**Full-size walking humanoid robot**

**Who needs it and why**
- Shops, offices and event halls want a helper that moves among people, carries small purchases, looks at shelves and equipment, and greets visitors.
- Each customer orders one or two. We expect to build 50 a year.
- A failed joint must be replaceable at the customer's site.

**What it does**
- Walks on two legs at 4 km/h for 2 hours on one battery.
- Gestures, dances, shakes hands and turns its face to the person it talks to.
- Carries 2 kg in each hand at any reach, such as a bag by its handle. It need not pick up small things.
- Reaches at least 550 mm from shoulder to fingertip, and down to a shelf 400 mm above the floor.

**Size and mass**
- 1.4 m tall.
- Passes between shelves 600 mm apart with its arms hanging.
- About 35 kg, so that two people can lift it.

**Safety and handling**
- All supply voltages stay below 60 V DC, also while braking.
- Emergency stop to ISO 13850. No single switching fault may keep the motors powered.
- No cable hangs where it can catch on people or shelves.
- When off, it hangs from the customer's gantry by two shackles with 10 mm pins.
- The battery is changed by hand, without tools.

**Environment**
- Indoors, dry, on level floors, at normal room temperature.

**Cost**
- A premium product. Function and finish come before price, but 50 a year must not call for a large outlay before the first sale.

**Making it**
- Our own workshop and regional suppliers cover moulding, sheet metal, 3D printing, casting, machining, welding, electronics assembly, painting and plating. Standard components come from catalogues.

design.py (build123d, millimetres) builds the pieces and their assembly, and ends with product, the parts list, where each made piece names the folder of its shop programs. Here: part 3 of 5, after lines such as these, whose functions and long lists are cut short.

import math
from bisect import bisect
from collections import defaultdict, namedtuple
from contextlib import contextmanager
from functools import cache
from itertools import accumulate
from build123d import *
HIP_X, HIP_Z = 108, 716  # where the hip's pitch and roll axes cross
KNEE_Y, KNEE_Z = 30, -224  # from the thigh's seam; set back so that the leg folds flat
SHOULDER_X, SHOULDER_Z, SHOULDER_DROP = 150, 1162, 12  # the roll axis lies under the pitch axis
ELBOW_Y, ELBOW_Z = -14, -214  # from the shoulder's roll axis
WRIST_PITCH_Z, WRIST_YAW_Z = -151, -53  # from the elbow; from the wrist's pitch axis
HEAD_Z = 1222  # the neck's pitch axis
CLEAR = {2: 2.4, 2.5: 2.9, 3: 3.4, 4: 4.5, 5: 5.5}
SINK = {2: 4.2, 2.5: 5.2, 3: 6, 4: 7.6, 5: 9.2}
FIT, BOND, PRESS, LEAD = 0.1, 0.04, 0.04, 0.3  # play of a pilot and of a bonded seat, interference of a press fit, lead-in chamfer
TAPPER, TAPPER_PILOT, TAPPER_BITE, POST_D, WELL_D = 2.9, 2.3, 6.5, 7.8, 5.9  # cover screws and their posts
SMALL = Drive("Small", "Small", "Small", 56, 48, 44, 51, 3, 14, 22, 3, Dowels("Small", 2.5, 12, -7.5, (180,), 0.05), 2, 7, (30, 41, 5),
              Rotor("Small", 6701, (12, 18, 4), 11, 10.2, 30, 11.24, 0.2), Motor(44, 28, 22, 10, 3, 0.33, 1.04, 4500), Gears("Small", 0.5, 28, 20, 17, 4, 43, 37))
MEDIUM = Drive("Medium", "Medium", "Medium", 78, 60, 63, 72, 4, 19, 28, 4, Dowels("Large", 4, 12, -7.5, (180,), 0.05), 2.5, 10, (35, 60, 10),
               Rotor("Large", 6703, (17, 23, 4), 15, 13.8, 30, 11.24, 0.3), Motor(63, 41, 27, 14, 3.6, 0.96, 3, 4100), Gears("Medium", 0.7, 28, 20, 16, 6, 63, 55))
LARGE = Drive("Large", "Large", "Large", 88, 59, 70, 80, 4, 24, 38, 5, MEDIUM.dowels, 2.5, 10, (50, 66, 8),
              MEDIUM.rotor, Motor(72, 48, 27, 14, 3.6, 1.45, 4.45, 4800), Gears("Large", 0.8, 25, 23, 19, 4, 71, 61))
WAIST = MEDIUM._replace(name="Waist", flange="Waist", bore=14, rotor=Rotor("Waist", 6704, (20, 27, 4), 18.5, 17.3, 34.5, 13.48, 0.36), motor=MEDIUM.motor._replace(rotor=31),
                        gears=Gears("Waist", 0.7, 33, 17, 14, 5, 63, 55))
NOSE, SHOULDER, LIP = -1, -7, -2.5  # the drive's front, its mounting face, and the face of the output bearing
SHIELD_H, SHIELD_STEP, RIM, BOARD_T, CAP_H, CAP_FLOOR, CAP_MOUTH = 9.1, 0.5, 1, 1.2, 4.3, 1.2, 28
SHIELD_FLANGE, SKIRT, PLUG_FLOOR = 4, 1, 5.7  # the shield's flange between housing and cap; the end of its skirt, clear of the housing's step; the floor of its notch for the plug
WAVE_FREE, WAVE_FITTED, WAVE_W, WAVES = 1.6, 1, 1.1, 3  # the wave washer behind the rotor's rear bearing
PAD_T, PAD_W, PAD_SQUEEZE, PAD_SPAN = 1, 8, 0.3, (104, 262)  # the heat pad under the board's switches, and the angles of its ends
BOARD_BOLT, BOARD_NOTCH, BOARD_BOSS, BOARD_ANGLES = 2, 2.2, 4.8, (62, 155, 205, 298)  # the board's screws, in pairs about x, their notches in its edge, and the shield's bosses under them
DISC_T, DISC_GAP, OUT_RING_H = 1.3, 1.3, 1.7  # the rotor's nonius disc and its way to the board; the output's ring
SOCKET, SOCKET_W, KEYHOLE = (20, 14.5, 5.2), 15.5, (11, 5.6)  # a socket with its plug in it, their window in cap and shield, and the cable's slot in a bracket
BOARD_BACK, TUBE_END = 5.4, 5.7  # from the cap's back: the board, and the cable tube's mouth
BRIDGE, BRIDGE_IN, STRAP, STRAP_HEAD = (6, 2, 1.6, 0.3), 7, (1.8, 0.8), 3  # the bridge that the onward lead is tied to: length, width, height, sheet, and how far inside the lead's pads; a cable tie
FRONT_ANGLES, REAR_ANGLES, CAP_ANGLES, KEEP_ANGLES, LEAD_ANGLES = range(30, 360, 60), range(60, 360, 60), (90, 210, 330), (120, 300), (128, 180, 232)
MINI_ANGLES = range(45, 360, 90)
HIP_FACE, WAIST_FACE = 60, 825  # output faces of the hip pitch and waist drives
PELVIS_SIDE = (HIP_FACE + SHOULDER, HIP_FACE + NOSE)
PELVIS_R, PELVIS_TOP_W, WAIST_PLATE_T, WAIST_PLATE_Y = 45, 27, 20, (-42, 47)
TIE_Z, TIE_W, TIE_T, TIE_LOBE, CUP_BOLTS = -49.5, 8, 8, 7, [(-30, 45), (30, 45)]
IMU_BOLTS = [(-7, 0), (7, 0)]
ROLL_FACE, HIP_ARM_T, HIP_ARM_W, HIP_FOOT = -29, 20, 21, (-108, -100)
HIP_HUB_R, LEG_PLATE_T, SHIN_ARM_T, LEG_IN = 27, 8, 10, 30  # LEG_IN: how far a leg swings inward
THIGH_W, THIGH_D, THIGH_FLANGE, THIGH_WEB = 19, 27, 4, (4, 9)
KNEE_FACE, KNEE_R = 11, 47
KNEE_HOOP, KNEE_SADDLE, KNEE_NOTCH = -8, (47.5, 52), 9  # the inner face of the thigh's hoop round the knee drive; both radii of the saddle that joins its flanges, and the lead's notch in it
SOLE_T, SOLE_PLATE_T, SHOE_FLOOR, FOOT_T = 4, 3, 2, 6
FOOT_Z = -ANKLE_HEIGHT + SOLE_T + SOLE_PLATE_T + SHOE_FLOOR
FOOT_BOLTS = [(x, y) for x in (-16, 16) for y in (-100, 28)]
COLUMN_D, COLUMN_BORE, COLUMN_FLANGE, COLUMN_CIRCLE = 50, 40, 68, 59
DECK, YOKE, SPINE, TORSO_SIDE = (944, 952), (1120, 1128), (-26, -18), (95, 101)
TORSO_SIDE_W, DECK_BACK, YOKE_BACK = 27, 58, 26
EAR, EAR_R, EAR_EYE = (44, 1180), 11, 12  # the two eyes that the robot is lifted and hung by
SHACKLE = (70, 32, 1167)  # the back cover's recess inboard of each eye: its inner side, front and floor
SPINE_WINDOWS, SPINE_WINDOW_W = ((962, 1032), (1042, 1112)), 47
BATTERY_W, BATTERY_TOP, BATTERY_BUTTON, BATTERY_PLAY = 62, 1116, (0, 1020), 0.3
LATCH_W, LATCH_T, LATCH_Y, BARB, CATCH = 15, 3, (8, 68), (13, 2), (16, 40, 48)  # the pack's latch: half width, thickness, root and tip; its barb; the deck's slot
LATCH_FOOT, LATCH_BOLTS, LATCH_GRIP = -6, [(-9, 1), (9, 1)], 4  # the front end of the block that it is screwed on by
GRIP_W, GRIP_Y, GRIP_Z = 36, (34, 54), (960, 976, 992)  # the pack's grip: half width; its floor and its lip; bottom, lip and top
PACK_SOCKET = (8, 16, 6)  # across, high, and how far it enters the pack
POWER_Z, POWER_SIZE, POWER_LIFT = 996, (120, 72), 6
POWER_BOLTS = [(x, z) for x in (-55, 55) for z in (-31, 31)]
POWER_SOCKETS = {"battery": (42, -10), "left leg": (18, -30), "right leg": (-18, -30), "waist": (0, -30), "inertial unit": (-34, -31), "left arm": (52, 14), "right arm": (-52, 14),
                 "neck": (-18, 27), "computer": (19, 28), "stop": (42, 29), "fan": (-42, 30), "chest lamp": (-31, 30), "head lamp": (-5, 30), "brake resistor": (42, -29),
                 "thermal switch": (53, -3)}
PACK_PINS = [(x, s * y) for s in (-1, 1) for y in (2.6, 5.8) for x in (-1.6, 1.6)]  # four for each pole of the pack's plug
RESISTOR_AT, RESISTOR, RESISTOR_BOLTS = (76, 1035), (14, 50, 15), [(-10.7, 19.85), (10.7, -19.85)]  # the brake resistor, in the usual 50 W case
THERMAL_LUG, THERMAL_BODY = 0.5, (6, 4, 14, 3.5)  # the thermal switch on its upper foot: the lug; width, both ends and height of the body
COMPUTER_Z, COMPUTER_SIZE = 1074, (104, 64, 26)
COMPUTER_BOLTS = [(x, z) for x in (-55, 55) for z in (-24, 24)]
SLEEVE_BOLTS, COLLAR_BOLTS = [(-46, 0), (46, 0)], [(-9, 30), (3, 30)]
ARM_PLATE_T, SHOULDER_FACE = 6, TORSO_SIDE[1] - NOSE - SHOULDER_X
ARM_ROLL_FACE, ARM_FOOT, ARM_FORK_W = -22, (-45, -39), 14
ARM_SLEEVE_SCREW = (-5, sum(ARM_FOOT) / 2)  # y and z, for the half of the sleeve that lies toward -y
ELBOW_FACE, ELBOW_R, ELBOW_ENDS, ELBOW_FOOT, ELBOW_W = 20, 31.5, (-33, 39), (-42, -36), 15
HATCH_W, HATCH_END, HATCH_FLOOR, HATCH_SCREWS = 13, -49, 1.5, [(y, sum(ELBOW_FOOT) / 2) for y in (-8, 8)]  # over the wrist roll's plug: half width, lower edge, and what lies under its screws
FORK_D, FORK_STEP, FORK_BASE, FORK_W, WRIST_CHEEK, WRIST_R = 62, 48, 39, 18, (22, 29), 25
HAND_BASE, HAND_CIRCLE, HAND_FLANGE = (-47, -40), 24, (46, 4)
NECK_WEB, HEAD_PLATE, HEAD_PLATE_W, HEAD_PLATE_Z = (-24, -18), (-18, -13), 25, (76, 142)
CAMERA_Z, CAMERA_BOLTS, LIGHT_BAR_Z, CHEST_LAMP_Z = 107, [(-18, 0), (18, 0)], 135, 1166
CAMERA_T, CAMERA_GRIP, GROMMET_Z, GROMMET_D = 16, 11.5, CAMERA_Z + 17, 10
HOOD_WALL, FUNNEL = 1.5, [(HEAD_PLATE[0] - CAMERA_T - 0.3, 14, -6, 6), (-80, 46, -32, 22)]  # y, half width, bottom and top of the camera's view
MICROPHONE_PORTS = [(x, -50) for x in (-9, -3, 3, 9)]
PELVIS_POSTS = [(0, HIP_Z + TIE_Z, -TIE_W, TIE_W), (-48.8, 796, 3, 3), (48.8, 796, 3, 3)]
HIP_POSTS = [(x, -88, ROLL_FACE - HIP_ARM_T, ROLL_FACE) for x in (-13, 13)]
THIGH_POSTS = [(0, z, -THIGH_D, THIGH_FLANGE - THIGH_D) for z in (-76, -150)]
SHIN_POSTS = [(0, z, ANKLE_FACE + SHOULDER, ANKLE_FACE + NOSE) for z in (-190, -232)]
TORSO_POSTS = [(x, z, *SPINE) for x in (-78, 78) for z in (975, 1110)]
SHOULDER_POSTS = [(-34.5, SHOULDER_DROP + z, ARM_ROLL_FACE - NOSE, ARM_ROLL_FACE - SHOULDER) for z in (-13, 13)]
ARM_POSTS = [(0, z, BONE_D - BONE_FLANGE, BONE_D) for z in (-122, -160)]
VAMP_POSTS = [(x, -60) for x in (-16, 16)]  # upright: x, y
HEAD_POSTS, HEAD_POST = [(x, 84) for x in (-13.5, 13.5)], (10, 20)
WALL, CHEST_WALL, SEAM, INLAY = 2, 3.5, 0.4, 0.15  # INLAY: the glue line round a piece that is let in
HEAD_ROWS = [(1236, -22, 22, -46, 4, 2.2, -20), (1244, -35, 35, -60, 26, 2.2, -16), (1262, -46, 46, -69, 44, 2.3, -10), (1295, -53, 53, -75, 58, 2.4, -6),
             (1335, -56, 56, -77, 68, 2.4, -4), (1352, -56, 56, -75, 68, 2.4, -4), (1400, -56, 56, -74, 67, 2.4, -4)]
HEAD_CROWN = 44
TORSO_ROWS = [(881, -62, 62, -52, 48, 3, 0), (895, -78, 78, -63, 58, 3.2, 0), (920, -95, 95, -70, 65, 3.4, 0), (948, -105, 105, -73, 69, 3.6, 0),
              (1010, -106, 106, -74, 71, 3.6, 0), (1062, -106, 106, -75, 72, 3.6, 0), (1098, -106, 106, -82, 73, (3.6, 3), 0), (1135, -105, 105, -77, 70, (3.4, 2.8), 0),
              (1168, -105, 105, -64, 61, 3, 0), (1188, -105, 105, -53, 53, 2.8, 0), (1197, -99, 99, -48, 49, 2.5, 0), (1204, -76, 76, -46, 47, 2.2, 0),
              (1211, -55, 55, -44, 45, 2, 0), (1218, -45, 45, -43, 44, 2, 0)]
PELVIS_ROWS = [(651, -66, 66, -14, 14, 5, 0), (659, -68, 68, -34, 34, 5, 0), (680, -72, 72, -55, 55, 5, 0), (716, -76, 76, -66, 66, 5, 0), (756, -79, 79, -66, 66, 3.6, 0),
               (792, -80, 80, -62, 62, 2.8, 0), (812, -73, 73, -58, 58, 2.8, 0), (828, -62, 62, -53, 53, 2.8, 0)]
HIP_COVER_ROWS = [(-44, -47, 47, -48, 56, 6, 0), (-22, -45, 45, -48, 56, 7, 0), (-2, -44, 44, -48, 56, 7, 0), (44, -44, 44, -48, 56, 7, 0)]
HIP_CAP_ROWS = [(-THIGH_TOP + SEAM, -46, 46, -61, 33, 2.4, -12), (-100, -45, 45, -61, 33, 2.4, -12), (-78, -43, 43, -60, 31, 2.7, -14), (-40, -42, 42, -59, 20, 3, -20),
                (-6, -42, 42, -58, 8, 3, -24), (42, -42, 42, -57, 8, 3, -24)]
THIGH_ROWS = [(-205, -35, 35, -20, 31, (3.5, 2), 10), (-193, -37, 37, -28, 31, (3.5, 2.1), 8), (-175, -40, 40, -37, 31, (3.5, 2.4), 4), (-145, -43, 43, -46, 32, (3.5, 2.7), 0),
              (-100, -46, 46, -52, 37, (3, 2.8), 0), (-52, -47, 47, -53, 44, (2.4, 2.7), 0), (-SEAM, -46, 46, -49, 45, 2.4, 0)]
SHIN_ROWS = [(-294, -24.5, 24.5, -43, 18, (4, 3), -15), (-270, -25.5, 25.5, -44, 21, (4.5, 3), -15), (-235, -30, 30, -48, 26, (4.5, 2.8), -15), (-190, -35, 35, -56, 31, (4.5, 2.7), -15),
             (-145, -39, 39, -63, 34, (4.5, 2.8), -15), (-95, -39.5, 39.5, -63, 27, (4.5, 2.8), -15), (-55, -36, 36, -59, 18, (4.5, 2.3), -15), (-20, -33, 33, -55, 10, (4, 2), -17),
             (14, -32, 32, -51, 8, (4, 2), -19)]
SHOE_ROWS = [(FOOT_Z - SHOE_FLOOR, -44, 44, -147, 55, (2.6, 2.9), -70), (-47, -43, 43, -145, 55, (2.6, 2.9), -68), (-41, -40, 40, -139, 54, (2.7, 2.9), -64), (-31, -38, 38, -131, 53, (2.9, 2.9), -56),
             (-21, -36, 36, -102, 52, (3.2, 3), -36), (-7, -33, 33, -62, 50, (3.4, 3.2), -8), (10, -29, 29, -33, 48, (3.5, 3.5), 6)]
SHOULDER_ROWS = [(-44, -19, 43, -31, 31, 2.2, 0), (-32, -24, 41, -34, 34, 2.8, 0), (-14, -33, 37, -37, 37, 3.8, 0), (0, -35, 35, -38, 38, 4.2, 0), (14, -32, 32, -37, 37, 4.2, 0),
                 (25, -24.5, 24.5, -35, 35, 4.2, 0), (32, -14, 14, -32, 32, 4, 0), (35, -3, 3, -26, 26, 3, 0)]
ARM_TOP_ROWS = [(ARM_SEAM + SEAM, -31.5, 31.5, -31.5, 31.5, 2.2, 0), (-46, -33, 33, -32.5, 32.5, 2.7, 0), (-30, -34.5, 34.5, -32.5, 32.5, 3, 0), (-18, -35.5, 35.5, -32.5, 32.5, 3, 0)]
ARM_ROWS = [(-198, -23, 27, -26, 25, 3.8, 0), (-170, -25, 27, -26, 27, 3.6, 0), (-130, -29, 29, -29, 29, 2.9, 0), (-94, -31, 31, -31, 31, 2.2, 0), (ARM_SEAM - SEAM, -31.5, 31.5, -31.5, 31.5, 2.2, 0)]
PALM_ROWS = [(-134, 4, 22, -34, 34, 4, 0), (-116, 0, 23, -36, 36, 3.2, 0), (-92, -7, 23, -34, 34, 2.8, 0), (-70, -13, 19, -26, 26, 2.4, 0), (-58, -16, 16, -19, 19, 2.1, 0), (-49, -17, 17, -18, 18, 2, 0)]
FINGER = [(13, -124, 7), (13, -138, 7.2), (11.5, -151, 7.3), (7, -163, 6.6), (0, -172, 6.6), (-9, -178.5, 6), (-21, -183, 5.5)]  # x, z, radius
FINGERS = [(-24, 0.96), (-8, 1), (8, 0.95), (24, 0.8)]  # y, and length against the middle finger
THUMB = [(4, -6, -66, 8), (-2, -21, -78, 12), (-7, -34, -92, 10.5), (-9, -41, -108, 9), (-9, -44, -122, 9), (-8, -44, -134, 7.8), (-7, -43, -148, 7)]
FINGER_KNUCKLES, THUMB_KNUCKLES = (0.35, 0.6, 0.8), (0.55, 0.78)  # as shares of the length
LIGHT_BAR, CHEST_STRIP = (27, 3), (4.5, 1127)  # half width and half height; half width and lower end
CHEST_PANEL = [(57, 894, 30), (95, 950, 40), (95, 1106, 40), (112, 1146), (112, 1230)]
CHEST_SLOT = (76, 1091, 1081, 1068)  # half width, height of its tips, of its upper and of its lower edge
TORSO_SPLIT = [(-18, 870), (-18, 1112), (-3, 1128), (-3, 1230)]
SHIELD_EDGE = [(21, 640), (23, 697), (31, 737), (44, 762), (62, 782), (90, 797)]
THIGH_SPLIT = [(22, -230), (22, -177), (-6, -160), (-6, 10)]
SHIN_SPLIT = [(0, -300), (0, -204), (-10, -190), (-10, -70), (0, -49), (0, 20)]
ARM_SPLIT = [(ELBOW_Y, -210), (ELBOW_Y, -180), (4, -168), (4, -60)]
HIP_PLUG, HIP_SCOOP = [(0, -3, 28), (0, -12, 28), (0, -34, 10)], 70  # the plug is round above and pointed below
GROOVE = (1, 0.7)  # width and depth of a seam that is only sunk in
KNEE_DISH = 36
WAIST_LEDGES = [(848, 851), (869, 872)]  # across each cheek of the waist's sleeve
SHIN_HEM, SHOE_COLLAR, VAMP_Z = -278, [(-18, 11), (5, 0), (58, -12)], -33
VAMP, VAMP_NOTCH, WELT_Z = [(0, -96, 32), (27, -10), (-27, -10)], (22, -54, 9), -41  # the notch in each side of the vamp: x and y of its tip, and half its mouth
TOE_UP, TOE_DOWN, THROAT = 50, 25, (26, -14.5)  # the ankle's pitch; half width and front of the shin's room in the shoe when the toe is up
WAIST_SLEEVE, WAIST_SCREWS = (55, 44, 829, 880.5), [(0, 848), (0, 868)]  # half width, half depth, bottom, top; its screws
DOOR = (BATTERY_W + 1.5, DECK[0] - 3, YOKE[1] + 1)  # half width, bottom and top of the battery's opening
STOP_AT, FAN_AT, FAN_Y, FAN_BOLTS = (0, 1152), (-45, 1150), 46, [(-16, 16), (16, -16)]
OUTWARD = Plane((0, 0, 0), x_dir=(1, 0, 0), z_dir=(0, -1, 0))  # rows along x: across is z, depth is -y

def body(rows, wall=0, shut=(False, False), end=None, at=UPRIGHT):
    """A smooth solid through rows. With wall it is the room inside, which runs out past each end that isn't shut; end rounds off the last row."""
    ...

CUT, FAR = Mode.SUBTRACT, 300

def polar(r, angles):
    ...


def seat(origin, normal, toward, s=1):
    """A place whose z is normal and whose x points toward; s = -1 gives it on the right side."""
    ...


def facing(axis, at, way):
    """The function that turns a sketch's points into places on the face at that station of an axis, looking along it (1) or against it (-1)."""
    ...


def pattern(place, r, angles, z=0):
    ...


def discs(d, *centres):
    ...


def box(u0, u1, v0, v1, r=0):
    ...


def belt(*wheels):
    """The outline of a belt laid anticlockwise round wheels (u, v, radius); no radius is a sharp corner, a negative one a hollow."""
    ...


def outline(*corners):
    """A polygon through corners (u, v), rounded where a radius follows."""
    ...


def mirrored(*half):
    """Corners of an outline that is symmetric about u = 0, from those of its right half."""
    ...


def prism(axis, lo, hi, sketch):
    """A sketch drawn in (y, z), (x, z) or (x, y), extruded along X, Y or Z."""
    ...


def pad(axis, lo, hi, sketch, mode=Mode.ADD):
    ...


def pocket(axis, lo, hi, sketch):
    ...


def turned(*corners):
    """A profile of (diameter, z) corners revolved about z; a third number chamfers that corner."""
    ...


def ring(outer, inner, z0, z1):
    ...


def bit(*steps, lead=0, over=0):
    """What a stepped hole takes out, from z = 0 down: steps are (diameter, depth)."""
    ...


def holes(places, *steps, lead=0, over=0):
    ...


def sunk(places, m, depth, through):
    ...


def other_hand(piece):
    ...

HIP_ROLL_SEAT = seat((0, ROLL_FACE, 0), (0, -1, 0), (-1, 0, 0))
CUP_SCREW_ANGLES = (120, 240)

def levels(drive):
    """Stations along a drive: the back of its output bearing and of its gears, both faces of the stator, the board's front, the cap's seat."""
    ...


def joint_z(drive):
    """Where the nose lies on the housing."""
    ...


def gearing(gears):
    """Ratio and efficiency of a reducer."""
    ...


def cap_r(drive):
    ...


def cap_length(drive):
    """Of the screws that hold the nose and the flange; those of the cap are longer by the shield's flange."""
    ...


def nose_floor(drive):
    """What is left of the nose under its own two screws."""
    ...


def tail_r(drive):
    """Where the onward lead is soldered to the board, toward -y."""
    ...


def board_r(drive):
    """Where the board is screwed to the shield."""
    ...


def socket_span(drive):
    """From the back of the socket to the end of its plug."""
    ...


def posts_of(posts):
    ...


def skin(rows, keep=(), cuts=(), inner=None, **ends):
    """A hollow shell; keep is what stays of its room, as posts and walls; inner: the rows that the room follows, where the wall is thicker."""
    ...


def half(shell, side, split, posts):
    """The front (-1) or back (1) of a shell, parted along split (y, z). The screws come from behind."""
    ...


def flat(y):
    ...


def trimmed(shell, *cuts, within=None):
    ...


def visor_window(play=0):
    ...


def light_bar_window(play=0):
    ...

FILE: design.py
@cache
def head_skin():
    w, h = HEAD_POST[0] / 2, HEAD_POST[1] / 2
    posts = [prism("Y", HEAD_PLATE[1], FAR, box(x - w, x + w, HEAD_Z + z - h, HEAD_Z + z + h, 3)) for x, z in HEAD_POSTS]
    return skin(HEAD_ROWS, posts, end=(HEAD_CROWN, "dome"), shut=(True, True))


def make_head_shell():
    with BuildPart() as part:
        add(head_skin())
        add(visor_window(), mode=CUT)
        pocket("Z", HEAD_Z, HEAD_Z + 44, belt((0, -6, 38), (0, 0, 37)))  # the neck's opening
        pocket("Z", HEAD_Z, HEAD_Z + 24, discs(2, *MICROPHONE_PORTS))  # under the chin
        holes(facing("Y", HEAD_PLATE[1], -1)([(x, z + HEAD_Z) for x, z in HEAD_POSTS]), (CLEAR[3], 3), (6.2, FAR))
    return part.part


def make_visor():
    return trimmed(head_skin(), light_bar_window(INLAY), within=visor_window(-INLAY))


def make_light_bar():
    return trimmed(head_skin(), within=light_bar_window())


def funnel(wall):
    with BuildPart() as part:
        for y, half_w, bottom, top in FUNNEL:
            with BuildSketch(Plane.XZ.offset(-y)):
                add(Pos(0, HEAD_Z + CAMERA_Z) * box(-half_w - wall, half_w + wall, bottom - wall, top + wall, 4 + wall))
        loft()
    return part.part


def make_camera_hood():
    """Bonded to the visor: a funnel keeps stray light from the camera, and a duct leads the lamp's light to its bar."""
    z, lamp = HEAD_Z + LIGHT_BAR_Z, HEAD_PLATE[0] - 3.2
    duct = lambda wall: box(-LIGHT_BAR[0] - 0.5 - wall, LIGHT_BAR[0] + 0.5 + wall, z - 4.5 - wall, z + 4.5 + wall, 2 + wall)
    with BuildPart() as part:
        add(funnel(HOOD_WALL))
        pad("Y", FUNNEL[1][0], lamp, duct(HOOD_WALL))
        pad("Y", FUNNEL[1][0], FUNNEL[0][0], box(-1, 1, HEAD_Z + CAMERA_Z, z))
        add(funnel(0), mode=CUT)
        pocket("Y", FUNNEL[1][0], lamp, duct(0))
        pocket("Y", lamp - 7, lamp, box(-7, 7, z - 7, z))  # passes the lamp's leads
        add(body(HEAD_ROWS, WALL, end=(HEAD_CROWN, "dome"), shut=(True, True)), mode=Mode.INTERSECT)
    return part.part


def make_neck_collar():
    """The black neck, which nods with the head; its foot is a ball in the chest's opening."""
    ball, neck, skirt, swell, waist, top = 39.5, 35.5, -13, 10, 20, 36
    on_ball = lambda r, z: (math.sqrt(r * r - z * z), z)
    with BuildPart() as part:
        with BuildSketch(Plane.XZ):
            with BuildLine():
                ThreePointArc(on_ball(ball, skirt), (ball, 0), on_ball(ball, swell))
                TangentArc((neck, waist), on_ball(ball, swell), tangent=(0, -1))
                Polyline((neck, waist), (neck, top), (neck - WALL, top), (neck - WALL, waist), on_ball(ball - WALL, swell))
                ThreePointArc(on_ball(ball - WALL, swell), (ball - WALL, 0), on_ball(ball - WALL, skirt))
                Line(on_ball(ball - WALL, skirt), on_ball(ball, skirt))
            make_face()
        revolve(axis=Axis.Z)
        pad("Z", top - 12, top, discs(2 * neck - WALL) & box(HEAD_PLATE_W, ball, -ball, ball))  # its seat on the carrier
        sunk(facing("X", ball, 1)(COLLAR_BOLTS), 3, ball - HEAD_PLATE_W - 3, ball - HEAD_PLATE_W)
    return part.part


def make_neck_sleeve():
    """Stands on the yoke, guards the neck's cables and carries the chest's lamp."""
    foot, top = YOKE[1], CHEST_LAMP_Z + 22
    with BuildPart() as part:
        add(ring(62, 58, foot, top))
        pad("Z", foot, foot + 3, belt(*[(x, y, 6) for x, y in SLEEVE_BOLTS]) - discs(60))
        pad("Y", -33, -30, box(-6, 6, CHEST_LAMP_Z - 22, top))
        holes(facing("Z", foot + 3, 1)(SLEEVE_BOLTS), (CLEAR[3], 3))
        pocket("Y", -40, -20, box(-13, 13, foot - 5, foot + 22, 4))  # cable way
    return part.part


# Torso
def chest_panel(play=0):
    panel = outline(*mirrored(*CHEST_PANEL))
    return prism("Y", -FAR, FAR, offset(panel, play) if play else panel)


def strip_window(play=0):
    return prism("Y", -FAR, -20, box(-CHEST_STRIP[0] - play, CHEST_STRIP[0] + play, CHEST_STRIP[1] - play, 1240, 3 + play))


def door_window(play=0):
    w, bottom, top = DOOR
    return prism("Y", 40, FAR, box(-w - play, w + play, bottom - play, top + play, 5 + play))


def slot_window(play=0):
    half_w, tips, upper, lower = CHEST_SLOT
    with BuildSketch() as sketch:
        with BuildLine():
            a = ThreePointArc((-half_w, tips), (0, upper), (half_w, tips))
            b = Spline((half_w, tips - 1.5), (0.62 * half_w, lower + 5), (0, lower), (-0.62 * half_w, lower + 5), (-half_w, tips - 1.5))
            Line(a @ 1, b @ 0)
            Line(b @ 1, a @ 0)
        make_face()
        if play:
            offset(amount=play)
    return prism("Y", -FAR, -40, sketch.sketch)


def fan_bolts():
    return [(FAN_AT[0] + x, FAN_AT[1] + z) for x, z in FAN_BOLTS]


@cache
def torso_skin():
    bosses = [prism("Y", FAN_Y, FAR, discs(POST_D, *fan_bolts())), prism("Y", 58, FAR, discs(30, STOP_AT))]
    ribs = [prism("Y", DECK_BACK, FAR, box(x - 4, x + 4, 985, 1100)) for x in (-52, 52)]  # the door's, on the battery
    ribs += [prism("Y", 20, FAR, box(s * DOOR[0], s * (DOOR[0] + 2.5), DECK[1] + 4, BATTERY_TOP)) for s in (1, -1)]  # these guide it in
    thick = [(z, x0, x1, y0 + (CHEST_WALL - WALL) * (z < 1190), y1 - (CHEST_WALL - WALL) * (z < 1190), *rest) for z, x0, x1, y0, y1, *rest in TORSO_ROWS]
    arms = [prism("X", *sorted((s * 80, s * FAR)), discs(SMALL.d + 4, (0, SHOULDER_Z))) for s in (1, -1)]
    feet = prism("Y", -8, FAR, discs(11, *[p[:2] for p in TORSO_POSTS]))
    recess = lambda wall: [prism("X", *sorted((s * (SHACKLE[0] - wall), s * TORSO_SIDE[0])), box(SHACKLE[1] - wall, FAR, SHACKLE[2] - wall, 1240)) for s in (1, -1)]
    return skin(TORSO_ROWS, posts_of(TORSO_POSTS) + bosses + ribs + [feet] + recess(WALL), [arms, recess(0)], thick)


@cache
def torso_front():
    return half(torso_skin(), -1, TORSO_SPLIT, TORSO_POSTS)


def make_chest_shell():
    return trimmed(torso_front(), strip_window(INLAY), slot_window(INLAY), within=chest_panel())


def make_side_band():
    """A seam is sunk in along the chest's edge."""
    width, depth = GROOVE
    return trimmed(trimmed(torso_front(), chest_panel()), chest_panel(width) - body(TORSO_ROWS, depth))


def make_chest_strip():
    return trimmed(torso_skin(), within=strip_window())


def make_chest_grille():
    """The dark curved slot; the speaker sounds through its holes."""
    with BuildPart() as part:
        add(torso_skin())
        add(slot_window(), mode=Mode.INTERSECT)
        pocket("Y", -FAR, -40, discs(2, *[(x, CHEST_SLOT[3] + 7) for x in range(-24, 25, 6)]))
    return part.part

def make_back_cover():
    with BuildPart() as part:
        add(half(torso_skin(), 1, TORSO_SPLIT, TORSO_POSTS))
        add(door_window(), mode=CUT)
        vents = [box(s * FAN_AT[0] - 11, s * FAN_AT[0] + 11, FAN_AT[1] + z - 1.5, FAN_AT[1] + z + 1.5, 1.4) for s in (1, -1) for z in range(-15, 16, 6)]
        vents += [box(-40, 40, z - 1.5, z + 1.5, 1.4) for z in (912, 920, 928)]
        add([prism("Y", 48, FAR, vent) for vent in vents], mode=CUT)
        add([prism("Y", 4, FAR, box(s * (TORSO_SIDE[0] - 0.5), s * (TORSO_SIDE[1] + 0.5), SHOULDER_Z - 1, EAR[1] + EAR_R + 1)) for s in (1, -1)], mode=CUT)  # pass the ears
        holes(facing("Y", 58, -1)([STOP_AT]), (16.3, 4), (26, 40))
        holes(facing("Y", FAN_Y, -1)(fan_bolts()), (TAPPER_PILOT, 7))
    return part.part


def make_battery_door():
    """Bonded to the pack, and drawn out with it."""
    with BuildPart() as part:
        add(torso_skin())
        add(door_window(-SEAM), mode=Mode.INTERSECT)
        pocket("Y", 40, FAR, box(-GRIP_W, GRIP_W, DOOR[1] - 10, GRIP_Z[1], 6))  # for the fingers, to latch and grip
        pocket("Y", 40, FAR, discs(13, BATTERY_BUTTON))
    return part.part


def make_battery_latch():
    """A tongue under the pack: its barb drops into the deck, and the hand that takes the grip lifts it out."""
    (root, tip), under, hook = LATCH_Y, DECK[1], CATCH[2]
    top, high = under + LATCH_T, GRIP_Z[0] - under
    with BuildPart() as part:
        pad("X", -LATCH_W, LATCH_W, outline((LATCH_FOOT, under), (tip, under), (tip, top, 1), (root, top, 1), (root, GRIP_Z[0]), (LATCH_FOOT, GRIP_Z[0])))
        pad("X", -BARB[0], BARB[0], outline((CATCH[1] + 1, under), (hook - 1.3, under - BARB[1]), (hook - BATTERY_PLAY, under - BARB[1]), (hook, under)))  # its steep back takes up the play
        sunk(facing("Z", under, -1)(LATCH_BOLTS), 3, high - LATCH_GRIP, high)
    return part.part


def make_waist_sleeve():
    """One of two halves, screwed to the waist column; in front it is sunk between two cheeks."""
    half_w, depth, bottom, top = WAIST_SLEEVE
    face = lambda w: outline(*mirrored((34 + w, 11 + w - depth, 3), (39 + w, w - depth, 2), (half_w - w, 4 + w - depth, 12 - w), (half_w - w, -SEAM)))
    with BuildPart() as part:
        pad("Z", bottom + 8, top, face(0))
        for span in WAIST_LEDGES:
            for s in (1, -1):
                pad("Z", *span, box(s * 26, s * 46, -depth - 1, 12 - depth, 3))
        pad("Z", bottom, bottom + 8, outline(*mirrored((half_w - 2, -depth, 34), (half_w - 2, -SEAM))))
        pocket("Z", bottom + 10, top, face(WALL) + box(WALL - half_w, half_w - WALL, -5, 0))
        pad("Z", bottom + 10, top - 6, box(-6, 6, 12 - depth, -SEAM))
        pocket("Z", bottom, bottom + 10, discs(COLUMN_D + 12))
        pocket("Z", bottom, top, discs(COLUMN_D))
        holes(facing("Y", -depth, -1)(WAIST_SCREWS), (SINK[3], depth - COLUMN_D / 2 - 3), (CLEAR[3], depth))
    return part.part


# Pelvis and legs
@cache
def pelvis_skin():
    with BuildSketch() as side:
        with BuildLine():
            edge = Spline(*SHIELD_EDGE)
            Polyline(edge @ 1, (SHIELD_EDGE[-1][0], SHIELD_EDGE[0][1]), edge @ 0)
        make_face()
        mirror(about=Plane.YZ)
    return skin(PELVIS_ROWS, posts_of(PELVIS_POSTS), [prism("Y", -FAR, FAR, side.sketch), prism("Z", WAIST_FACE, WAIST_FACE + 20, discs(COLUMN_D + 4))], shut=(True, True))


def make_pelvis_shield():
    return half(pelvis_skin(), -1, flat(PELVIS_POSTS[1][2]), PELVIS_POSTS)


def make_pelvis_back():
    return half(pelvis_skin(), 1, flat(PELVIS_POSTS[1][2]), PELVIS_POSTS)


def make_hip_housing():
    """The dark barrel over a hip's pitch drive; it is slimmer outboard, where the leg swings in."""
    face, top, r, lobe = PELVIS_SIDE[1], 70, PELVIS_R + 2.5, TIE_LOBE + 3.5
    shape = lambda w: belt((0, TIE_Z, lobe - w), (0, 0, r - w), (43.5 - w, top + w), (w - 43.5, top + w), (0, 0, r - w))
    barrel = lambda w: Rot(0, 90, 0) * turned((0, 6), (2 * (r + 11 - w), 6), (2 * (r + 11 - w), 22 - w / 2), (2 * (r - 1 - w), 34 - w / 2), (0, 34 - w / 2))
    with BuildPart() as part:
        pad("X", 6, face + 2.5, shape(0))
        fillet([e for e in part.edges().group_by(Axis.X)[-1] if e.center().Z < top - 1], 2)
        add(barrel(0))
        pocket("X", 6, face, shape(WALL))
        add(barrel(WALL), mode=CUT)
        pocket("X", face, face + 3, discs(MEDIUM.d + 3))
        holes(facing("X", face + 2.5, 1)(CUP_BOLTS), (CLEAR[3], 2.5))
    return part.part


def cup_places(drive):
    return pattern(Pos(0, 0, -drive.length - 2.5) * Rot(180, 0, 0), drive.circle / 2, REAR_ANGLES[::2])


def make_hip_cover():
    """The dark cover of a hip's roll drive."""
    places = [HIP_ROLL_SEAT * p for p in cup_places(MEDIUM)]
    with BuildPart() as part:
        add(skin(HIP_COVER_ROWS, [p * ring(12, 0, -2.5, 20) for p in places], end=(43, "barrel"), at=OUTWARD))
        pocket("Y", -FAR, ROLL_FACE + 1, box(-FAR, FAR, -FAR, FAR))
        add([p * Pos(0, 0, 25) * bit((8.4, 25), (CLEAR[4], 28)) for p in places], mode=CUT)
        add([prism("Y", 40, FAR, box(-20, 20, z - 1.5, z + 1.5, 1.4)) for z in range(-18, 19, 6)], mode=CUT)  # vents
    return part.part


@cache
def hip_cap_skin():
    return skin(HIP_CAP_ROWS, posts_of(HIP_POSTS) + [prism("Y", ROLL_FACE + 0.5, FAR, discs(2 * (HIP_SCOOP + WALL)))], end=(42, "dome"))


def swung_in(shape):
    """Where something on the pelvis lies in the leg, when that has swung in."""
    return Rot(0, -LEG_IN, 0) * Pos(-HIP_X, 0, 0) * shape


@cache
def make_left_hip_cap():
    """The rounded top of the thigh, with the seam of its plug."""
    (width, depth), (crown, cheek, tip) = GROOVE, HIP_PLUG
    plug = lambda by: belt(*[(x, z, r + by) for x, z, r in (crown, cheek, tip, cheek)])
    groove = prism("Y", -FAR, ROLL_FACE - 5, plug(width / 2) - plug(-width / 2)) - Pos(0, depth, 0) * body(HIP_CAP_ROWS, end=(42, "dome"))
    notch = swung_in(prism("X", 0, PELVIS_SIDE[1] + 3.5, discs(2 * PELVIS_R + 7)))  # clears the hip's barrel
    return trimmed(half(hip_cap_skin(), -1, flat(ROLL_FACE + 0.4), HIP_POSTS), groove, notch)


@cache
def make_left_hip_back():
    notch = swung_in(prism("Y", -FAR, FAR, outline((0, 0), (0, -68), (26, -68, 5), (32, -61, 5), (PELVIS_SIDE[1] + 3.5, -61), (PELVIS_SIDE[1] + 3.5, 0))))
    return trimmed(half(hip_cap_skin(), 1, flat(ROLL_FACE + 0.4), HIP_POSTS), prism("Y", -FAR, FAR, discs(2 * HIP_SCOOP)), notch)


@cache
def thigh_skin():
    duct = prism("X", -FAR, FAR, outline((-5, KNEE_Z + 30), (40, KNEE_Z + 30), (40, KNEE_Z + 52), (8, KNEE_Z + 52), (-5, KNEE_Z + 44)))
    return skin(THIGH_ROWS, posts_of(THIGH_POSTS), [prism("X", -FAR, FAR, discs(2 * KNEE_R + 2, (KNEE_Y, KNEE_Z))), duct - prism("X", -THIGH_W - 4, THIGH_W + 4, box(-FAR, FAR, -FAR, FAR))])


def make_thigh_front():
    return half(thigh_skin(), -1, THIGH_SPLIT, THIGH_POSTS)


def make_thigh_back():
    return half(thigh_skin(), 1, THIGH_SPLIT, THIGH_POSTS)


def drum(drive, r, end, duct):
    """A cup over the back of a drive, in the drive's place, with a duct to its socket; the lead's slot runs out at its mouth, so it goes on over the plugged lead."""
    back = -drive.length
    with BuildPart() as part:
        add(turned((0, back - 2.5), (2 * r, back - 2.5), (2 * r, end), (0, end)))
        fillet(part.edges().group_by(Axis.Z)[0], 2)
        pad("Z", back - 1, back + duct, box(r - 8, r + 4.5, -6, 6, 4))
        pocket("Z", back, end, discs(2 * r - 2 * WALL - 0.2))
        pocket("Z", back + 0.5, back + duct, box(r - 10, r + 3.2, -4, 4, 2.5))
        pocket("Z", back + duct, end, box(r - 10, r + 5, -4, 4))
        add(turned((0, back - 2.5), (drive.circle - 10, back - 2.5), (drive.circle - 16, back - 5), (0, back - 5)))
        add(turned((0, back), (drive.circle - 14, back), (drive.circle - 19, back - 3), (0, back - 3)), mode=CUT)  # room for the cable's bend
        holes(cup_places(drive), (CLEAR[drive.bolt], 2.5))
    return part.part


def make_knee_disc():
    """The dark disc on the knee's inner side, sunk in its middle."""
    with BuildPart() as part:
        add(drum(LARGE, KNEE_R, KNEE_HOOP - KNEE_FACE - 0.6, 22))
        holes(facing("Z", part.part.bounding_box().min.Z, -1)([(0, 0)]), (KNEE_DISH, GROOVE[1]), over=1)
    return part.part


def lid(r, height, edge, thick, circle, floor):
    """A cup over an output and its bracket, on two bosses; floor lies under their screws."""
    with BuildPart() as part:
        add(turned((0, -0.4), (2 * r, -0.4), (2 * r, height), (0, height)))
        fillet(part.edges().group_by(Axis.Z)[-1], edge)
        add(turned((0, -1), (2 * (r - WALL), -1), (2 * (r - WALL), height - WALL - 1, edge / 1.5), (0, height - WALL - 1)), mode=CUT)
        bosses = polar(circle, CUP_SCREW_ANGLES)
        pad("Z", thick, thick + floor, discs(7, *bosses))
        pad("Z", thick + floor, height - WALL, discs(8.4, *bosses))
        holes(facing("Z", height, 1)(bosses), (SINK[3], height - thick - floor), (CLEAR[3], height))
    return part.part


def make_knee_lid():
    """The grey disc on the knee's outer side."""
    with BuildPart() as part:
        add(lid(KNEE_R - 2, 30, 6, SHIN_ARM_T, HIP_HUB_R - 3.5, 5))
        pocket("Z", -1, SHIN_ARM_T + 7, box(25, 60, -27, 27))
    return part.part


@cache
def shin_skin():
    hem = prism("X", -FAR, FAR, outline((-FAR, SHIN_HEM), (-35, SHIN_HEM, 3), (-31, -FAR), (-FAR, -FAR)))
    heel = prism("X", -FAR, FAR, outline((-8, -FAR), (-2, -256, 10), (40, -240), (40, -FAR)))  # room for the rods
    slots = [prism("Y", -1, FAR, box(s * 12, s * 50, -FAR, -196, 6)) for s in (1, -1)]
    rib = prism("Y", 17, FAR, box(-2, 2, SHIN_POSTS[1][1], SHIN_POSTS[0][1]))  # stiffens the tongue between the rods
    return skin(SHIN_ROWS, posts_of(SHIN_POSTS) + [rib], [[prism("X", -FAR, FAR, discs(2 * KNEE_R + 2)), hem, heel], slots])


def make_shin_front():
    return half(shin_skin(), -1, SHIN_SPLIT, SHIN_POSTS)


def make_shin_back():
    return half(shin_skin(), 1, SHIN_SPLIT, SHIN_POSTS)


def vamp_window(play=0):
    x, y, mouth = VAMP_NOTCH
    notches = [outline((s * (x + 2 * play), y), (s * (x + 2 * play + 12), y - mouth), (s * (x + 2 * play + 12), y + mouth)) for s in (1, -1)]
    return prism("Z", VAMP_Z - play, 30, (offset(belt(*VAMP), play) if play else belt(*VAMP)) - notches)


@cache
def shoe_skin():
    collar = prism("X", -FAR, FAR, outline(*SHOE_COLLAR, (SHOE_COLLAR[-1][0], 30), (SHOE_COLLAR[0][0], 30)))
    throat = Rot(TOE_UP, 0, 0) * prism("X", -THROAT[0], THROAT[0], box(THROAT[1], 0, 0, 60))
    return skin(SHOE_ROWS, [prism("Z", -FAR, FOOT_Z, box(-FAR, FAR, -FAR, FAR))], [collar, throat])


def make_shoe():
    """A seam runs round it above its welt."""
    window, (width, depth) = vamp_window(INLAY), GROOVE
    welt = prism("Z", WELT_Z - width / 2, WELT_Z + width / 2, box(-FAR, FAR, -FAR, FAR)) - body(SHOE_ROWS, depth)
    with BuildPart() as part:
        add(shoe_skin())
        add([window, welt], mode=CUT)
        holes(facing("Z", FOOT_Z, 1)(FOOT_BOLTS + VAMP_POSTS), (CLEAR[4], SHOE_FLOOR))
    return part.part


def make_vamp():
    """The grey top of the shoe, on two posts that are screwed from under the sole."""
    top, window = FOOT_Z + FOOT_T, vamp_window()
    posts = body(SHOE_ROWS, WALL / 2) & prism("Z", top, 30, discs(POST_D, *VAMP_POSTS))
    with BuildPart() as part:
        add(shoe_skin())
        add(window, mode=Mode.INTERSECT)
        add(posts)
        holes(facing("Z", top, -1)(VAMP_POSTS), (TAPPER_PILOT, 9))
    return part.part


SOLE = [(-13, -117, 30), (13, -117, 30), (20, -70, 24), (7, 29, 26), (-7, 29, 26), (-20, -70, 24)]
SOLE_HOLE = 10


def make_sole():
    """Cut from rubber sheet; z = 0 is the floor."""
    with BuildPart() as part:
        pad("Z", 0, SOLE_T, belt(*SOLE))
        holes(facing("Z", SOLE_T, 1)(FOOT_BOLTS + VAMP_POSTS), (SOLE_HOLE, SOLE_T))
    return part.part


def make_sole_plate():
    """Carries the sole out to its edges; z = 0 lies on the rubber."""
    with BuildPart() as part:
        pad("Z", 0, SOLE_PLATE_T, belt(*SOLE))
        holes(facing("Z", SOLE_PLATE_T, 1)(FOOT_BOLTS), (CLEAR[4], SOLE_PLATE_T))
        holes(facing("Z", SOLE_PLATE_T, 1)(VAMP_POSTS), (CLEAR[3], SOLE_PLATE_T))
    return part.part


# Arms
@cache
def shoulder_skin():
    front = ARM_ROLL_FACE - ARM_PLATE_T - 0.6
    sweep = prism("Y", front, ARM_ROLL_FACE + 0.6, outline((0, 0), *polar(70, range(-130, 71, 40))))  # the way of the shoulder arm
    return skin(SHOULDER_ROWS, posts_of(SHOULDER_POSTS), [sweep], shut=(False, True), at=OUTWARD)


@cache
def make_left_shoulder_front():
    return half(shoulder_skin(), -1, flat(ARM_ROLL_FACE + 0.5), SHOULDER_POSTS)


@cache
def make_left_shoulder_back():
    return half(shoulder_skin(), 1, flat(ARM_ROLL_FACE + 0.9), SHOULDER_POSTS)


def sleeve_screws():
    return [facing("X", s * (SMALL.d / 2 + 1.5), s)([ARM_SLEEVE_SCREW])[0] for s in (1, -1)]


@cache
def make_arm_sleeve():
    """Half of the top of the upper arm, above its seam. The front half comes off by itself, for the yaw drive's plug."""
    pads = prism("X", -FAR, FAR, discs(9, ARM_SLEEVE_SCREW)) - ring(SMALL.d + FIT, 0, -FAR, 0)
    armpit = prism("Y", -FAR, FAR, discs(74) + outline((-40, -29), (-8, -37), (-8, 0), (-40, 0)))
    with BuildPart() as part:
        add(skin(ARM_TOP_ROWS, [pads], [armpit]))
        pocket("Y", -SEAM / 2, FAR, box(-FAR, FAR, -FAR, FAR))
        add([p * Pos(0, 0, 10) * bit((6.2, 10), (CLEAR[3], 14)) for p in sleeve_screws()], mode=CUT)
    return part.part


def make_arm_sleeve_mate():
    return other_hand(make_arm_sleeve())


@cache
def arm_skin():
    duct = prism("X", -FAR, -8, outline((ELBOW_Y - 1, ELBOW_Z + 20), (14, ELBOW_Z + 10), (14, ELBOW_Z + 33), (2, ELBOW_Z + 38), (ELBOW_Y - 1, ELBOW_Z + 38)))
    return skin(ARM_ROWS, posts_of(ARM_POSTS), [prism("X", -FAR, FAR, discs(2 * ELBOW_R + 2, (ELBOW_Y, ELBOW_Z))), duct])


@cache
def make_left_arm_front():
    return half(arm_skin(), -1, ARM_SPLIT, ARM_POSTS)


@cache
def make_left_arm_back():
    return half(arm_skin(), 1, ARM_SPLIT, ARM_POSTS)


def make_elbow_drum():
    with BuildPart() as part:
        add(drum(SMALL, ELBOW_R, NOSE, 12))
        pocket("Z", SHOULDER - 0.4, 0, outline((0, 0), *polar(60, (-82, -40, 0, 40, 82))))  # passes the arm bone
    return part.part


ELBOW_DISC = (42, 1.2)
ELBOW_STEP = (13, 36, 8, 15)  # on top of the lid, beside the upper arm: half width, reach, and both faces


def make_elbow_lid():
    height = ELBOW_ENDS[1] - ELBOW_FACE
    with BuildPart() as part:
        add(lid(ELBOW_R, height, 4, ARM_PLATE_T, 17.5, 3.2))
        pad("Z", *ELBOW_STEP[2:], box(-ELBOW_STEP[1], 0, -ELBOW_STEP[0], ELBOW_STEP[0], 4) - discs(2 * ELBOW_R - WALL))
        pocket("Z", -1, ARM_PLATE_T + 1, box(18, 40, -21, 21))
        pocket("Z", height - ELBOW_DISC[1], height, discs(ELBOW_DISC[0] + 0.4))
    return part.part


def make_elbow_disc():
    """The dark disc that hides the lid's screws; it sticks on adhesive film, and peels off."""
    with BuildPart() as part:
        add(turned((0, 0), (ELBOW_DISC[0], 0), (ELBOW_DISC[0], ELBOW_DISC[1] + 0.3, 0.5), (0, ELBOW_DISC[1] + 0.3)))
    return part.part


def forearm_screw():
    return facing("Y", SMALL.d / 2 + 2, 1)([(0, sum(ELBOW_FOOT) / 2)])[0]


FOREARM_TOP, FOREARM_BEAD = ELBOW_FOOT[1] + 1, -59
FOREARM_CONE = (FORK_D - 2, FOREARM_TOP), (FORK_D, FOREARM_TOP - 10)


def make_plug_hatch():
    """Shuts the forearm sleeve's window over the wrist roll's plug, and is screwed to the elbow's bracket."""
    face, end = ELBOW_FACE + ARM_PLATE_T, HATCH_END + SEAM
    with BuildPart() as part:
        add(turned((0, FOREARM_TOP), *FOREARM_CONE, (FORK_D, end), (0, end)))
        pad("Z", end, FOREARM_TOP, box(face, FORK_D, SEAM - HATCH_W, HATCH_W - SEAM), Mode.INTERSECT)
        pocket("Z", end, ELBOW_FOOT[0], discs(FORK_D - 4))
        pocket("Z", end, FOREARM_TOP, box(0, face + 2, -KEYHOLE[1] / 2, KEYHOLE[1] / 2))  # passes the lead
        holes(facing("X", face + HATCH_FLOOR + 10, 1)(HATCH_SCREWS), (6.2, 10), (CLEAR[3], 10 + HATCH_FLOOR))
    return part.part


@cache
def make_left_forearm_sleeve():
    """Over the wrist's roll drive: a seam and a bead under its tapered top, and an oval boss in front."""
    top, bottom, bead, d = FOREARM_TOP, WRIST_PITCH_Z + FORK_STEP + 0.6, FOREARM_BEAD, FORK_D
    with BuildPart() as part:
        add(turned((d - 4, top), *FOREARM_CONE, (d, bead + 4), (d + 1.6, bead + 3), (d + 1.6, bead), (d - 1, bead - 1), (d - 1, bottom, 0.5), (d - 4, bottom)))
        add(ring(d + 1, d - 2 * GROOVE[1], bead + 5, bead + 5 + GROOVE[0]), mode=CUT)
        pad("Y", -d / 2 - 1.2, 2.4 - d / 2, box(-9, 9, -86, -79, 3.4))
        pad("Y", SMALL.d / 2 + FIT, d / 2 - 1.5, box(-4, 4, ELBOW_FOOT[0] - 2, top))
        pocket("Z", bottom, top, discs(SMALL.d + FIT))
        pocket("Z", bottom, ELBOW_FOOT[0] - SMALL.length - SHOULDER + 1, discs(SMALL.d + 1))  # clears the screws in the drive's nose
        pocket("Z", ELBOW_FOOT[0] - SEAM, top, box(0, d, -ELBOW_W - 8, ELBOW_W + 8))  # passes the elbow's bracket
        pocket("Z", HATCH_END, top, box(0, d, -HATCH_W, HATCH_W))  # the plug's window
        add(forearm_screw() * Pos(0, 0, 10) * bit((6.2, 10), (CLEAR[3], 14)), mode=CUT)
    return part.part


def digit(knots, knuckles):
    """A finger lofted through rings along knots (x, y, z, radius), with a round tip and a seam at each knuckle."""
    path, (width, depth) = Edge.make_spline([Vector(k[:3]) for k in knots]), GROOVE
    tip = knots[-1][3] / path.length
    across = lambda t: Plane(path @ t, x_dir=Vector(0, 1, 0).cross(path % t), z_dir=path % t)

    def radius(t):
        i, f = divmod(min(t, 0.999) * (len(knots) - 1), 1)
        return (knots[int(i)][3] * (1 - f) + knots[int(i) + 1][3] * f) * math.sqrt(1 - 0.8 * max(0, (t - 1 + tip) / tip) ** 2)

    seams = [across(t) * ring(2 * radius(t) + 4, 2 * (radius(t) - depth), -width / 2, width / 2) for t in knuckles]
    return Solid.make_loft([Wire.make_circle(radius(k / 24), across(k / 24)) for k in range(25)]) - seams


@cache
def make_left_hand():
    """A passive hand with slightly curled fingers; its palm looks inward, its thumb forward."""
    top, (x0, z0, _) = HAND_BASE[0], FINGER[0]
    with BuildPart() as part:
        add(body(PALM_ROWS))
        for y, length in FINGERS:
            add(digit([(x0 + (x - x0) * length, y, z0 + (z - z0) * length, r) for x, z, r in FINGER], FINGER_KNUCKLES))
        add(digit(THUMB, THUMB_KNUCKLES))
        add(turned((0, top + 3), (11.6, top + 3, 0.5), (11.6, top), (HAND_FLANGE[0], top), (HAND_FLANGE[0], top - HAND_FLANGE[1], 1), (0, top - HAND_FLANGE[1])))
        holes(pattern(Pos(0, 0, top), HAND_CIRCLE / 2, MINI_ANGLES), (4, 7.5))
    return part.part


def make_right_hand():
    return other_hand(make_left_hand())


def make_right_forearm_sleeve():
    return other_hand(make_left_forearm_sleeve())


def make_right_hip_cap():
    return other_hand(make_left_hip_cap())


def make_right_hip_back():
    return other_hand(make_left_hip_back())


def make_right_shoulder_front():
    return other_hand(make_left_shoulder_front())


def make_right_shoulder_back():
    return other_hand(make_left_shoulder_back())


def make_right_arm_front():
    return other_hand(make_left_arm_front())


def make_right_arm_back():
    return other_hand(make_left_arm_back())


# ---- Electrics
def make_power_board():
    with BuildPart() as part:
        pad("Z", 0, 1.6, box(-POWER_SIZE[0] / 2, POWER_SIZE[0] / 2, -POWER_SIZE[1] / 2, POWER_SIZE[1] / 2, 3))
        holes(facing("Z", 1.6, 1)(POWER_BOLTS), (3.2, 1.6))
        holes([Pos(*POWER_SOCKETS["battery"], 1.6) * Pos(*pin) for pin in PACK_PINS], (1.6, 1.6))
    return part.part


def make_spacer():
    with BuildPart() as part:
        add(ring(6, 3.2, 0, POWER_LIFT))
    return part.part


def pack_socket_at():
    x, z = POWER_SOCKETS["battery"]
    return x, POWER_Z + z


def make_pack_socket():
    """On the back of the power board, z = 0; its tapered nose finds the pack as that slides in."""
    w, h, deep = PACK_SOCKET
    with BuildPart() as part:
        pad("Z", 0, POWER_LIFT + SPINE[1] - SPINE[0] + deep, box(-w / 2, w / 2, -h / 2, h / 2))
        chamfer(part.edges().group_by(Axis.Z)[-1], 2)
    return part.part


def make_battery():
    """Slides in on the deck and under the yoke; its tapered boss finds the spine's window before the plug mates, and its latch drops into the deck."""
    (x, z), (w, h, deep), play = pack_socket_at(), PACK_SOCKET, BATTERY_PLAY
    with BuildPart() as part:
        pad("Y", SPINE[0] + 1, SPINE[1], box(play - SPINE_WINDOW_W, SPINE_WINDOW_W - play, SPINE_WINDOWS[1][0] + play, SPINE_WINDOWS[1][1] - play, 10))
        chamfer(part.edges().group_by(Axis.Y)[0], 3)
        pad("Y", SPINE[1], DECK_BACK, box(-BATTERY_W, BATTERY_W, DECK[1], BATTERY_TOP, 5))
        for s in (1, -1):
            pad("X", s * 30 - 3, s * 30 + 3, outline((SPINE[1], BATTERY_TOP), (YOKE_BACK, BATTERY_TOP), (YOKE_BACK, YOKE[0] - play), (SPINE[1] + 10, YOKE[0] - play)))
        pad("Y", DECK_BACK, DECK_BACK + 12, discs(12, BATTERY_BUTTON))
        pocket("Y", SPINE[1], SPINE[1] + deep, box(x - w / 2 - 0.5, x + w / 2 + 0.5, z - h / 2 - 0.5, z + h / 2 + 0.5))
        pocket("X", -GRIP_W, GRIP_W, outline((GRIP_Y[0], GRIP_Z[0]), (DECK_BACK, GRIP_Z[0]), (DECK_BACK, GRIP_Z[1]), (GRIP_Y[1], GRIP_Z[1], 2), (GRIP_Y[1], GRIP_Z[2], 4), (GRIP_Y[0], GRIP_Z[2], 4)))
        pocket("Y", LATCH_FOOT - 0.5, DECK_BACK, box(-LATCH_W - 1.5, LATCH_W + 1.5, DECK[1], GRIP_Z[0]))
        holes(facing("Z", GRIP_Z[0], -1)(LATCH_BOLTS), (3, 8))
    return part.part


def make_brake_resistor():
    """z = 0 lies on the spine, which cools it."""
    w, length, high = RESISTOR
    with BuildPart() as part:
        pad("Y", -length / 2, length / 2, outline((-w / 2, 0), (w / 2, 0), (w / 2, high, 3), (-w / 2, high, 3)))
        for x, y in RESISTOR_BOLTS:
            pad("Z", 0, 2.5, box(0, x + math.copysign(3.3, x), y - 5, y + 5))
        pad("Y", -length / 2 - 10, length / 2 + 10, discs(2, (0, high / 2)))  # its two terminals
        holes(facing("Z", 2.5, 1)(RESISTOR_BOLTS), (3.2, 2.5))
    return part.part


def make_thermal_switch():
    """Its ring lug, z = 0, lies under a screw of the brake resistor."""
    width, near, far, high = THERMAL_BODY
    with BuildPart() as part:
        pad("Z", 0, THERMAL_LUG, belt((0, 0, width / 2), (0, -near - 2, width / 2)) - discs(3.2))
        pad("Z", 0, high, box(-width / 2, width / 2, -far, -near, 1))
    return part.part


def make_computer():
    """A closed module with fins; z = 0 lies on the spine."""
    w, h, t = COMPUTER_SIZE
    with BuildPart() as part:
        pad("Z", 0, 3, box(-w / 2 - 8, w / 2 + 8, -h / 2, h / 2, 4))
        pad("Z", 3, t, box(1 - w / 2, w / 2 - 1, -h / 2, h / 2, 3))
        add([prism("Z", t - 9, t, box(x - 2.5, x + 2.5, -h, h)) for x in range(-40, 41, 8)], mode=CUT)
        holes(facing("Z", 3, 1)(COMPUTER_BOLTS), (CLEAR[3], 3))
    return part.part


def make_inertial_unit():
    with BuildPart() as part:
        pad("Z", 0, 2, box(-10, 10, -5.5, 5.5, 1.5))
        pad("Z", 2, 5, box(-4.5, 4.5, -5.5, 5.5))
        holes(facing("Z", 2, 1)(IMU_BOLTS), (CLEAR[2], 2))
    return part.part


def make_camera():
    with BuildPart() as part:
        pad("Z", 0, CAMERA_T, box(-23, 23, -10, 10, 6))
        holes(facing("Z", CAMERA_T, 1)([(-9, 0), (0, 0), (9, 0)]), (7, 1))
        sunk(facing("Z", CAMERA_T, 1)(CAMERA_BOLTS), 3, CAMERA_T - CAMERA_GRIP, CAMERA_T)
    return part.part


def make_lamp():
    with BuildPart() as part:
        pad("Z", 0, 1.2, box(-21, 21, -4, 4))
        add([prism("Z", 1.2, 2.8, box(x - 2.5, x + 2.5, -2.5, 2.5)) for x in range(-16, 17, 8)])
    return part.part


def make_speaker():
    with BuildPart() as part:
        pad("Z", 0, 18, box(-35, 35, -7, 7, 3))
        pocket("Z", 16.5, 18, box(-22, 22, -5, 5, 4.9))
    return part.part

def make_fan():
    with BuildPart() as part:
        pad("Z", 0, 10, box(-20, 20, -20, 20, 3) - discs(38) + discs(18))
        add([Rot(0, 0, a) * prism("Z", 0, 2, box(8, 19.5, -1.2, 1.2)) for a in range(0, 360, 90)])
        holes(facing("Z", 10, 1)([(x, y) for x in (-16, 16) for y in (-16, 16)]), (CLEAR[3], 10))
    return part.part


def make_stop_button():
    """z = 0 lies on the panel."""
    with BuildPart() as part:
        add(turned((0, -22), (14, -22), (14, -12), (16, -12), (16, 0), (20, 0), (20, 3), (12, 3), (12, 8), (24, 8), (24, 14, 3), (0, 14)))
    return part.part


def make_button_nut():
    with BuildPart() as part:
        pad("Z", 0, 3, outline(*polar(11, range(0, 360, 60))) - discs(16))
    return part.part


# ---- Putting it together: where each copy lies, what it moves with, and in which order it goes in
places, bodies = defaultdict(list), defaultdict(list)
joins, joints, couples, loops, drives, rotors, order = [], [], [], [], [], [], []
benches = [order]
seats, sockets = {}, {}  # each drive's place with the bodies of its housing and of its output; its socket with that one's place
SIDES = {1: "left", -1: "right"}
UP, DOWN, FRONT, BACK = (0, 0, 1), (0, 0, -1), (0, -1, 0), (0, 1, 0)
FLIP = Rot(180, 0, 0)


def point(place, *p):
    return [round(v, 3) for v in (place * Pos(*p or (0, 0, 0))).position]


def way(place, v):
    return [round(c, 6) for c in (place * Pos(*v)).position - place.position]


def sided(place, s):
    """The same seat on the right side."""
    return seat(tuple(place.position), way(place, UP), way(place, (1, 0, 0)), s)


def put(piece, body, place):
    places[piece].append(place)
    bodies[body].append(name := f"{piece}-{len(places[piece])}")
    return name


def step(names, place=None, come=UP, travel=60, path=None):
    entry = {"put": names if isinstance(names, list) else [names]}
    if benches[-1] and place:
        entry |= {"path": [way(place, move) for move in path]} if path else {"from": way(place, come), "travel": travel}
    benches[-1].append(entry)


def fit(piece, body, place, come=UP, travel=60, path=None):
    """Puts one copy in, from the way come of its own place."""
    step(name := put(piece, body, place), place, come, travel, path)
    return name


@contextmanager
def aside(name, place, come=UP, travel=60, path=None):
    """What is built on a bench, and then goes in as one."""
    benches.append([])
    yield
    order.append({"group": name, "steps": benches.pop()})
    step("@" + name, place, come, travel, path)


def screws(kind, size, length, body, at, path=None):
    piece = f"{kind} {length}" if kind == "Cover screw" else f"{kind} M{size}x{length}"
    step([put(piece, body, place) for place in at], at[0], UP, length + 30, path)


def hinge(name, on, moves, place, axis, span=None, posed=0):
    joints.append({"name": name, "type": "hinge", "on": on, "moves": moves, "at": point(place), "axis": way(place, axis)} | ({"range": [round(a - posed, 2) for a in span]} if span else {}))


def tie(piece, body, place, holder):
    benches[-1].append({"put": [name := put(piece, body, place)], "in_place": "tied"})
    joins.append([name, holder, "tie"])


def build_drive(name, drive, place, fixed, moving, hub, path=None):
    """Builds a drive on the bench and puts it in, nose first, or by path. hub is the place of the bracket on its output."""
    bearing, _, front, back, board, end = levels(drive)
    size, frame, reducer, kit, dowels, rotor = drive.name, drive.frame, drive.gears.name, drive.rotor.name, drive.dowels, f"{name} rotor"
    small_screws = lambda body, at, r, angles, more=0: screws("Screw", drive.cap_bolt, cap_length(drive) + more, body, pattern(at, r, angles))
    ball_rings = lambda at: [put(f"{kit} ball {which} ring", b, at) for which, b in (("outer", fixed), ("inner", rotor))]
    on_board = place * Pos(0, 0, board - BOARD_T) * FLIP
    seats[name] = place, fixed, moving
    with aside(f"{name} drive", place, DOWN, 70, path):
        # The motor goes in from behind. Both bearings are pressed on the shaft first, by their inner rings; their outer rings slide into their seats.
        case = fit(f"{size} housing", fixed, place)
        coil = fit(f"{size} stator", fixed, place, DOWN)
        with aside(f"{name} rotor set", place, DOWN):
            shaft = fit(f"{size} rotor shaft", rotor, place)
            magnets = fit(f"{size} magnet ring", rotor, place, DOWN, 30)
            step(front_ball := ball_rings(place * Pos(0, 0, front)), place, UP, 20)
            step(rear_ball := ball_rings(place * Pos(0, 0, back + WAVE_FITTED) * FLIP), place, DOWN, 20)
        fit(f"{kit} wave washer", fixed, place * Pos(0, 0, back - drive.rotor.ball[2] + WAVE_FITTED / 2), DOWN, 20)
        fit(f"{size} shield", fixed, place * Pos(0, 0, back) * FLIP, UP)
        fast = fit(f"{kit} rotor encoder ring", rotor, place * Pos(0, 0, board + DISC_GAP), DOWN, 15)
        # Reducer and output bearing from the front. The gear set comes as separate gears, and the output gear is meshed last.
        gears = [annulus := put(f"{reducer} ring gear", fixed, place), planets := put(f"{reducer} carrier", moving, hub), pinion := put(f"{reducer} sun", rotor, place)]
        step(gears, place, UP, 30)
        fit(f"{frame} shim", fixed, place, UP, 20)
        # The bare output gear lies with its back on an anvil inside its teeth, and takes the bearing, pressed by its inner ring, and the dowels.
        with aside(f"{name} output set", place, UP, 30):
            wheel = fit(f"{reducer} output gear", moving, hub)
            outer, inner = (put(f"{frame} roller {which} ring", b, place * Pos(0, 0, bearing)) for which, b in (("outer", fixed), ("inner", moving)))
            step([outer, inner], place, UP, 20)
            step(pins := [put(f"{dowels.name} dowel", moving, at) for at in pattern(hub, drive.out_circle / 2, dowels.angles, dowels.foot)], hub, UP, 15)
        presser = fit(f"{frame} nose", fixed, place, UP, 20)
        small_screws(fixed, place * Pos(0, 0, joint_z(drive) + nose_floor(drive)), cap_r(drive), KEEP_ANGLES)
        fit(f"{drive.flange} output flange", moving, hub, UP, 20)
        small_screws(moving, hub * Pos(0, 0, -drive.cap_bolt - 0.2), drive.out_circle / 2, KEEP_ANGLES)
        # Cable tube and electronics from behind
        tube = fit(f"{size} cable tube", moving, hub, DOWN)
        slow = fit(f"{kit} output encoder ring", moving, hub * Pos(0, 0, TUBE_END - drive.length), DOWN, 15)
        fit(f"{frame} heat pad", fixed, place * Pos(0, 0, board + PAD_T - PAD_SQUEEZE) * FLIP, UP, 15)
        driver = fit(f"{size} driver board", fixed, place * Pos(0, 0, board) * FLIP, UP, 15)
        sockets[name] = fit("Drive socket", fixed, at := on_board * Pos(socket_span(drive)[0], 0, 0), UP, 15), at
        if drive is not WAIST:
            joins.append([bridge := fit("Tie bridge", fixed, at := on_board * Pos(0, tail_r(drive) - BRIDGE_IN, 0), UP, 15), driver, "solder"])
            if lead := ONWARD.get(name.partition(" ")[2]):
                tie(f"Lead tie {lead}", fixed, at * Rot(90, 0, 0), bridge)
        screws("Screw", BOARD_BOLT, 5, fixed, pattern(on_board, board_r(drive), BOARD_ANGLES))
        fit(f"{frame} cap", fixed, place * Pos(0, 0, end), DOWN, 15)
        small_screws(fixed, place * Pos(0, 0, drive.cap_bolt + 0.2 - drive.length) * FLIP, cap_r(drive), [-a for a in CAP_ANGLES], SHIELD_FLANGE)
    joins.extend([[outer, presser, "press"], [inner, wheel, "press"], *[[pin, wheel, "press"] for pin in pins], [front_ball[1], shaft, "press"], [rear_ball[1], shaft, "press"],
                  [front_ball[0], case, "glue"], [annulus, case, "glue"], [pinion, shaft, "glue"], [coil, case, "glue"], [magnets, shaft, "glue"], [fast, shaft, "glue"],
                  [tube, wheel, "glue"], [slow, tube, "glue"], [sockets[name][0], driver, "solder"]])
    rotors.append((name, drive, place, fixed, pinion, planets))
    (ratio, efficiency), motor = gearing(drive.gears), drive.motor
    return {"by": [coil, magnets], "rated": round(motor.rated * ratio * efficiency, 1), "peak": round(motor.peak * ratio * efficiency), "speed": round(motor.rpm / ratio * 6), "brake": False}
